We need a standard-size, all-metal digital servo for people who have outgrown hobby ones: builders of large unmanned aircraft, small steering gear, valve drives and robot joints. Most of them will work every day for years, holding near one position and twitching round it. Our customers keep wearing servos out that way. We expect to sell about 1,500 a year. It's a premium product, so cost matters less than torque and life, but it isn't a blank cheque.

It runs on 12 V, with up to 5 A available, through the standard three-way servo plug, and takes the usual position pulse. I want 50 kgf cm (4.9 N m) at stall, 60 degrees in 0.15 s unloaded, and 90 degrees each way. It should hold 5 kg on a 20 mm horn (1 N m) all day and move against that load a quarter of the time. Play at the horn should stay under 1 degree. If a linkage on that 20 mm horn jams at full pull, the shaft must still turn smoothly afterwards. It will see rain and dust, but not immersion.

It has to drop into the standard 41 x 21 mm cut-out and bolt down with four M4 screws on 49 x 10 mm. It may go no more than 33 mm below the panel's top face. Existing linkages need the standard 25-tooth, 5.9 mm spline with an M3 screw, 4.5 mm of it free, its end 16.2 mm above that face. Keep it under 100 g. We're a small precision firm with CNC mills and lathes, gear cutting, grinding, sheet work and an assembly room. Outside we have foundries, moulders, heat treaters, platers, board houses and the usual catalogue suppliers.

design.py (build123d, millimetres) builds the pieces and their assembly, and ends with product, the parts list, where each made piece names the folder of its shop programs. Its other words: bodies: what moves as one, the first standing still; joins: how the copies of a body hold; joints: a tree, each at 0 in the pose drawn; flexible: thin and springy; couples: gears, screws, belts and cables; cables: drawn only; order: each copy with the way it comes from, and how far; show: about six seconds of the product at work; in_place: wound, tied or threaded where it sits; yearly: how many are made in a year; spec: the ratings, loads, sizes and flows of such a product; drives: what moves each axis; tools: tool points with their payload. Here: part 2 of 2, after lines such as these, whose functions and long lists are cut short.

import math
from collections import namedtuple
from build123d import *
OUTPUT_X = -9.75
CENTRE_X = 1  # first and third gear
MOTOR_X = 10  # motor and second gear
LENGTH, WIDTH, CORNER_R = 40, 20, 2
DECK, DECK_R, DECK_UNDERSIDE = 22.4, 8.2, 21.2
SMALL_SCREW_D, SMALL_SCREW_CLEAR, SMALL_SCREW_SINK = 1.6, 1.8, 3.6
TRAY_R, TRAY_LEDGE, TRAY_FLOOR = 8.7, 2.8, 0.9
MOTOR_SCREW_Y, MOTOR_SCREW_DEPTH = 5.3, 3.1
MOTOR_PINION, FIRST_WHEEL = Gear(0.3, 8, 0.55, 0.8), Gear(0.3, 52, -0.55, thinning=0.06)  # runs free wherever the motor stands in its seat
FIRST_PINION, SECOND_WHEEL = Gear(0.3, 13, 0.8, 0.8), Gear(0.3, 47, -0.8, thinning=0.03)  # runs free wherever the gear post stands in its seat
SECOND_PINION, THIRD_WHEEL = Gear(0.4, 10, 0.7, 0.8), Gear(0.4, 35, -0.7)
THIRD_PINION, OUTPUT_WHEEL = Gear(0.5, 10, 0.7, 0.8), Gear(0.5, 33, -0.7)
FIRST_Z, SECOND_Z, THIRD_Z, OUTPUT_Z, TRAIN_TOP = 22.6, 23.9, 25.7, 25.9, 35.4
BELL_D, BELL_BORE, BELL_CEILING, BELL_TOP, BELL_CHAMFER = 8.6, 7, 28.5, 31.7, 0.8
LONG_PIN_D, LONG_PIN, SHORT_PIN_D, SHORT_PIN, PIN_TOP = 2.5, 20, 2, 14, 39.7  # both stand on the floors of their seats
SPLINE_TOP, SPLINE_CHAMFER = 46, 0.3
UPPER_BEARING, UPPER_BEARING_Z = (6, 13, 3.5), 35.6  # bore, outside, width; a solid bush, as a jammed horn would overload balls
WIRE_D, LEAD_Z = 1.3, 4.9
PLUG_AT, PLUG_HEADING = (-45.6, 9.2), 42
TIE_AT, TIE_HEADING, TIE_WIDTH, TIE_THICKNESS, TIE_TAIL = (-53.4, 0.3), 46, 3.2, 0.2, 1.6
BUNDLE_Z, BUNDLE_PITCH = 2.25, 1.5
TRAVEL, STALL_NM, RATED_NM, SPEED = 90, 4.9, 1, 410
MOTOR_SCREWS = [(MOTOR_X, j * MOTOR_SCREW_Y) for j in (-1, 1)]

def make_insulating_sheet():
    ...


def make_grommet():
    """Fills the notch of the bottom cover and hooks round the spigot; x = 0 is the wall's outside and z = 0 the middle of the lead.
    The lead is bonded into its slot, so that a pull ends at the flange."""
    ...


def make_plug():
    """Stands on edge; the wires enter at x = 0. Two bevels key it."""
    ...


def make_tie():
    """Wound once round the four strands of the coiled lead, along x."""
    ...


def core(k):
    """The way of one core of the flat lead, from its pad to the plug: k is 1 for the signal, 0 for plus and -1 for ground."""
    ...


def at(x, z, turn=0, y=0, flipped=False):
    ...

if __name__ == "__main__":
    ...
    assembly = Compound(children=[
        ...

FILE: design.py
        at(0, TRAY_FLOOR) * make_insulating_sheet(),  # Insulating sheet-1
        at(-LENGTH / 2, LEAD_Z) * make_grommet(),  # Grommet-1
        at(PLUG_AT[0], 0, PLUG_HEADING, PLUG_AT[1]) * make_plug(),  # Plug-1
        at(TIE_AT[0], BUNDLE_Z, TIE_HEADING, TIE_AT[1]) * make_tie(),  # Tie-1
    ])

ALUMINIUM = {"material": "aluminium 6061-T6", "finish": "#cfcbc8 anodised aluminium"}
GEAR_STEEL = {"material": "case-hardening steel 16MnCr5", "finish": "steel"}
MOTOR = "brushless motor 17 x 17 with Hall sensors and a thermistor in the winding, 12 V, 8 W, 5 A and 29 mN m at stall, 18500 rpm, shaft with a flat"
LOWER_RACE = "ball bearing 624, open, 4 x 13 x 5, 485 N static"
ABOVE, BELOW = [0, 0, 1], [0, 0, -1]


def tapped(d, pitch, places, start, end):
    return [{"male": False, "d": d, "pitch": pitch, "from": [x, y, start], "to": [x, y, end]} for x, y in places]


def bought_dowel(d, length, grams):
    return {"bought": f"hardened dowel pin {d} m6 x {length}, steel, ISO 8734", "material": "hardened steel, 60 HRC", "finish": "ground steel", "grams": grams}


def copies(name, count):
    return [f"{name}-{k + 1}" for k in range(count)]


def put(names, way, travel):
    return {"put": [names] if isinstance(names, str) else names, "from": way, "travel": travel}


def shaft_line(name, x, z):
    return {"name": name, "type": "hinge", "on": "case", "moves": name, "at": [x, 0, z], "axis": [0, 0, 1]}


product = {
    "name": "All-metal 12 V digital servo, 50 kgf cm",
    "yearly": 1500,
    "pieces": {
        "Gear cover": {"folder": "gear_cover", **ALUMINIUM},
        "Middle case": {"folder": "middle_case", **ALUMINIUM},
        "Bottom cover": {"folder": "bottom_cover", **ALUMINIUM},
        "Gear post": {"folder": "gear_post", "material": "aluminium 7075-T6", "finish": "aluminium"},
        "Motor pinion": {"folder": "motor_pinion", **GEAR_STEEL},
        "First wheel": {"folder": "first_wheel", **GEAR_STEEL},
        "First pinion": {"folder": "first_pinion", **GEAR_STEEL},
        "Second wheel": {"folder": "second_wheel", **GEAR_STEEL},
        "Second pinion": {"folder": "second_pinion", **GEAR_STEEL},
        "Third wheel": {"folder": "third_wheel", **GEAR_STEEL},
        "Third pinion": {"folder": "third_pinion", **GEAR_STEEL},
        "Output gear": {"folder": "output_gear", **GEAR_STEEL, "finish": "dark steel"},
        "Magnet carrier": {"folder": "magnet_carrier", "material": "brass C360", "finish": "brass"},
        "Upper bush": {"folder": "upper_bush", "material": "bronze CuSn8", "finish": "#b5834a brass"},
        "Main board": {"folder": "main_board", "material": "FR4", "finish": "green"},
        "Sensor board": {"folder": "sensor_board", "material": "FR4", "finish": "green"},
        "Insulating sheet": {"folder": "insulating_sheet", "material": "PET", "finish": "white plastic"},
        "Grommet": {"folder": "grommet", "material": "rubber NBR", "finish": "black rubber"},
        "Motor can": {"bought": MOTOR, "material": "steel and copper", "finish": "nickel", "grams": 16.4,
                      "threads": tapped(SMALL_SCREW_D, 0.35, [(0, y) for x, y in MOTOR_SCREWS], 0, -MOTOR_SCREW_DEPTH)},
        "Motor rotor": {"bought": MOTOR, "material": "steel and NdFeB", "finish": "steel", "grams": 3.1},
        "Lower bearing inner": {"bought": LOWER_RACE, "material": "bearing steel", "finish": "steel", "grams": 0.7},
        "Lower bearing outer": {"bought": LOWER_RACE, "material": "bearing steel", "finish": "steel", "grams": 2.3},
        "Long pin": bought_dowel(LONG_PIN_D, LONG_PIN, 0.77),
        "Short pin": bought_dowel(SHORT_PIN_D, SHORT_PIN, 0.34),
        "Magnet": {"bought": "sensor magnet 3 x 2, magnetised across its diameter, N35SH, 150 C", "material": "NdFeB", "finish": "nickel", "grams": 0.11},
        "Shaft seal": {"bought": "ORING 6x0.7", "material": "rubber NBR", "finish": "black rubber"},
        "Screw seal": {"bought": "ORING 2x0.5", "material": "rubber NBR", "finish": "black rubber"},
        "Case seal": {"bought": "O-ring 34 x 0.7, NBR", "material": "rubber NBR", "finish": "black rubber", "grams": 0.05},
        "Cover screw": {"bought": "ISO4762 M2x14", "finish": "stainless steel"},
        "Bottom screw": {"bought": "ISO4762 M2x10", "finish": "stainless steel"},
        "Horn screw": {"bought": "ISO7045 M3x6", "finish": "blackened steel"},
        "Board screw": {"bought": "ISO7045 M1.6x12", "finish": "stainless steel"},
        "Board spacer": {"bought": "solder-on spacer for M1.6, bore 1.8, outside 3.2, 7 long, tinned", "material": "brass", "finish": "tin", "grams": 0.33},
        "Motor screw": {"bought": "countersunk screw ISO 7046 M1.6 x 5", "material": "stainless steel", "finish": "stainless steel", "grams": 0.09,
                        "threads": [{"male": True, "d": SMALL_SCREW_D, "pitch": 0.35, "from": [0, 0, -1], "to": [0, 0, -5]}]},
        "Header": {"bought": "pin header 2x7, 1.27 mm pitch, 2.5 mm bar, 1 A a pin", "material": "brass and PA6", "finish": "black plastic", "grams": 0.23},
        "Header socket": {"bought": "socket strip 2x7, 1.27 mm pitch, 4.4 mm high, 1 A a contact", "material": "bronze and PA6", "finish": "black plastic", "grams": 0.25},
        "Plug": {"bought": "servo plug for supply and pulse, 12 V DC, 3 A, 5 A peak, 3 contacts at 2.54 mm, keyed", "material": "PA6", "finish": "black plastic", "grams": 0.5},
        "Tie": {"bought": "twist tie 3.2 mm, foil on wire", "material": "PET", "finish": "gold", "grams": 0.05, "flexible": True},
    },
    "bodies": {
        "case": ["Middle case-1"],
        "output": ["Output gear-1", "Lower bearing inner-1", "Horn screw-1", "Magnet carrier-1", "Magnet-1"],
        "third gear": ["Third wheel-1", "Third pinion-1"],
        "second gear": ["Second wheel-1", "Second pinion-1"],
        "first gear": ["First wheel-1", "First pinion-1"],
        "rotor": ["Motor rotor-1", "Motor pinion-1"],
    },
    "joins": [
        ["Long pin-1", "Middle case-1", "press"],  # down to the floor of its seat; the cover slips over both pins
        ["Short pin-1", "Gear post-1", "press"],
        ["Motor pinion-1", "Motor rotor-1", "glue"],  # retaining compound; the flat drives it
        *[[f"{n} wheel-1", f"{n} pinion-1", "press"] for n in ("First", "Second", "Third")],  # the stub's teeth carry the torque; the press only keeps the wheel on its shoulder
        ["Lower bearing outer-1", "Middle case-1", "press"],
        ["Upper bush-1", "Gear cover-1", "press"],
        ["Magnet-1", "Magnet carrier-1", "glue"],
        ["Magnet carrier-1", "Output gear-1", "press"],  # it carries no torque
        *[[spacer, "Main board-1", "solder"] for spacer in copies("Board spacer", 2)],
        ["Header-1", "Sensor board-1", "solder"],
        ["Header socket-1", "Main board-1", "solder"],
        ["Motor can-1", "Main board-1", "solder"],
        ["Insulating sheet-1", "Bottom cover-1", "glue"],  # self-adhesive
    ],
    "joints": [
        {**shaft_line("output", OUTPUT_X, UPPER_BEARING_Z), "range": [-TRAVEL, TRAVEL]},  # the controller's; the sensor reads all round, so there is no end stop to break
        shaft_line("third gear", CENTRE_X, BELL_TOP),
        shaft_line("second gear", MOTOR_X, BELL_TOP),
        shaft_line("first gear", CENTRE_X, SECOND_Z),
        shaft_line("rotor", MOTOR_X, DECK_UNDERSIDE),
    ],
    "couples": [
        {"follows": "third gear", "drive": "output", "ratio": -OUTPUT_WHEEL.teeth / THIRD_PINION.teeth, "between": ["Third pinion-1", "Output gear-1"]},
        {"follows": "second gear", "drive": "third gear", "ratio": -THIRD_WHEEL.teeth / SECOND_PINION.teeth, "between": ["Second pinion-1", "Third wheel-1"]},
        {"follows": "first gear", "drive": "second gear", "ratio": -SECOND_WHEEL.teeth / FIRST_PINION.teeth, "between": ["First pinion-1", "Second wheel-1"]},
        {"follows": "rotor", "drive": "first gear", "ratio": -FIRST_WHEEL.teeth / MOTOR_PINION.teeth, "between": ["Motor pinion-1", "First wheel-1"]},
    ],
    # 29 mN m x 271 x 74% = 5.8 N m, and still 4.9 with the efficiency down at 62%; the controller's current limit is trimmed on the test stand to a stall of 4.9 N m.
    # 18500 rpm / 271 = 410 degrees a second without load. The backlash is about half a degree.
    # At stall the last mesh bears 2350 MPa on its flanks and 870 at the pinion's root, the long pin 670, the upper bush 16, and the lower bearing 0.66 of its static rating.
    # A 20 mm horn at stall, pulling the worst way for each, takes the last two to 32 MPa and 0.84; the bush's friction then costs about 0.2 N m.
    # The rated torque is held without limit (2.5 W of heat). Running under it makes up to 11 W, which the case sheds for three tenths of the time.
    # The controller sums the square of the current and cuts a stall back to the rated current after 2 s; the winding's thermistor cuts the drive at 110 C.
    "drives": [{"joint": "output", "by": ["Motor can-1", "Motor rotor-1"], "rated": RATED_NM, "peak": STALL_NM, "speed": SPEED, "brake": False}],
    # 5 kg on the user's 20 mm horn is the rated torque; no horn is fitted, so the tool point lies on the axis
    "tools": [{"on": "Output gear-1", "at": [OUTPUT_X, 0, SPLINE_TOP], "payload_kg": 5}],
    # Rails: 12 V, 5 A peak, from the plug by the red and brown cores to J1 of the main board; it feeds the bridge, the gate drivers and the regulator.
    #   3.3 V, 30 mA, from U5 of the main board; it feeds the motor's Hall switches and, through the header, the controller U1 and the angle chip U2 of the sensor board.
    # Motor: three half bridges Q1 to Q6 with drivers U1 to U3 of the main board, through its three phase pins; shunt R1 and U4 report its current.
    # Hall switches and thermistor: six motor pins, main board, header, controller. Angle chip: SPI on the sensor board. Command pulse: orange core, J1, header, controller.
    # There is no brake and no stop input: cutting the 12 V stops the drive.
    "cables": [{"d": WIRE_D, "finish": finish, "through": core(k)} for k, finish in ((1, "#e8871a plastic"), (0, "#b8231c plastic"), (-1, "#4a2418 plastic"))],
    # The case, motor and board screws go in with thread locker. Teeth, pins and bearings get a synthetic EP grease with MoS2, NLGI 1, before the cover goes on.
    "order": [
        {"put": ["Middle case-1"]},
        put(["Lower bearing outer-1", "Lower bearing inner-1"], ABOVE, 12),
        put("Long pin-1", ABOVE, 10),
        put("Case seal-1", BELOW, 10),
        {"group": "motor", "steps": [{"put": ["Motor can-1", "Motor rotor-1"]}, put("Motor pinion-1", ABOVE, 5)]},
        {"group": "sensor", "steps": [{"put": ["Sensor board-1"]}, put("Header-1", BELOW, 5)]},
        # Motor and boards are joined in the open, in a jig that has the case's two seats, and go in and come out as one; the pins key the motor.
        {"group": "drive", "steps": [{"put": ["Main board-1"]}, put("Header socket-1", ABOVE, 5), put(copies("Board spacer", 2), ABOVE, 5),
                                     put("@motor", ABOVE, 5), put("@sensor", ABOVE, 18)]},
        put("@drive", BELOW, 20),
        put(copies("Board screw", 2), BELOW, 15),
        put("Grommet-1", BELOW, 5),  # it comes bonded on the lead, which is already soldered to the main board
        {"group": "first gear", "steps": [{"put": ["First wheel-1"]}, put("First pinion-1", ABOVE, 5)]},
        put("@first gear", ABOVE, 20),
        {"group": "post", "steps": [{"put": ["Gear post-1"]}, put("Short pin-1", ABOVE, 5)]},
        put("@post", ABOVE, 20),
        put(copies("Motor screw", 2), ABOVE, 22),
        {"group": "second gear", "steps": [{"put": ["Second wheel-1"]}, put("Second pinion-1", ABOVE, 5)]},
        put("@second gear", ABOVE, 18),
        {"group": "output", "steps": [{"put": ["Output gear-1"]}, put("Magnet carrier-1", BELOW, 5), put("Magnet-1", BELOW, 5)]},
        put("@output", ABOVE, 28),
        {"group": "third gear", "steps": [{"put": ["Third wheel-1"]}, put("Third pinion-1", BELOW, 5)]},
        put("@third gear", ABOVE, 22),
        put("Case seal-2", ABOVE, 22),
        {"group": "cover", "steps": [{"put": ["Gear cover-1"]}, put("Shaft seal-1", BELOW, 16), put("Upper bush-1", BELOW, 15)]},
        put("@cover", ABOVE, 22),
        put(copies("Screw seal", 8)[:4], ABOVE, 12),
        put(copies("Cover screw", 4), ABOVE, 25),
        {"group": "bottom", "steps": [{"put": ["Bottom cover-1"]}, put("Insulating sheet-1", ABOVE, 10)]},
        put("@bottom", BELOW, 10),
        put(copies("Screw seal", 8)[4:], BELOW, 5),
        put(copies("Bottom screw", 4), BELOW, 15),
        put("Horn screw-1", ABOVE, 8),
        put("Plug-1", ABOVE, 10),  # it comes crimped on the lead
        {"put": ["Tie-1"], "in_place": "tied"},
    ],
    "show": [
        {"move": {"output": TRAVEL}, "seconds": 1.5},
        {"move": {"output": -TRAVEL}, "seconds": 2.5},
        {"move": {"output": TRAVEL / 2}, "seconds": 1.3},
        {"move": {"output": 0}, "seconds": 0.7},
    ],
    "spec": {
        "grams": 90,  # without the lead's cores
        "volts": 12,
        "watts": 17,  # 1.4 A, running at the rated torque
        "loads": [{"joint": "output", "newton_metres": STALL_NM}],
    },
}
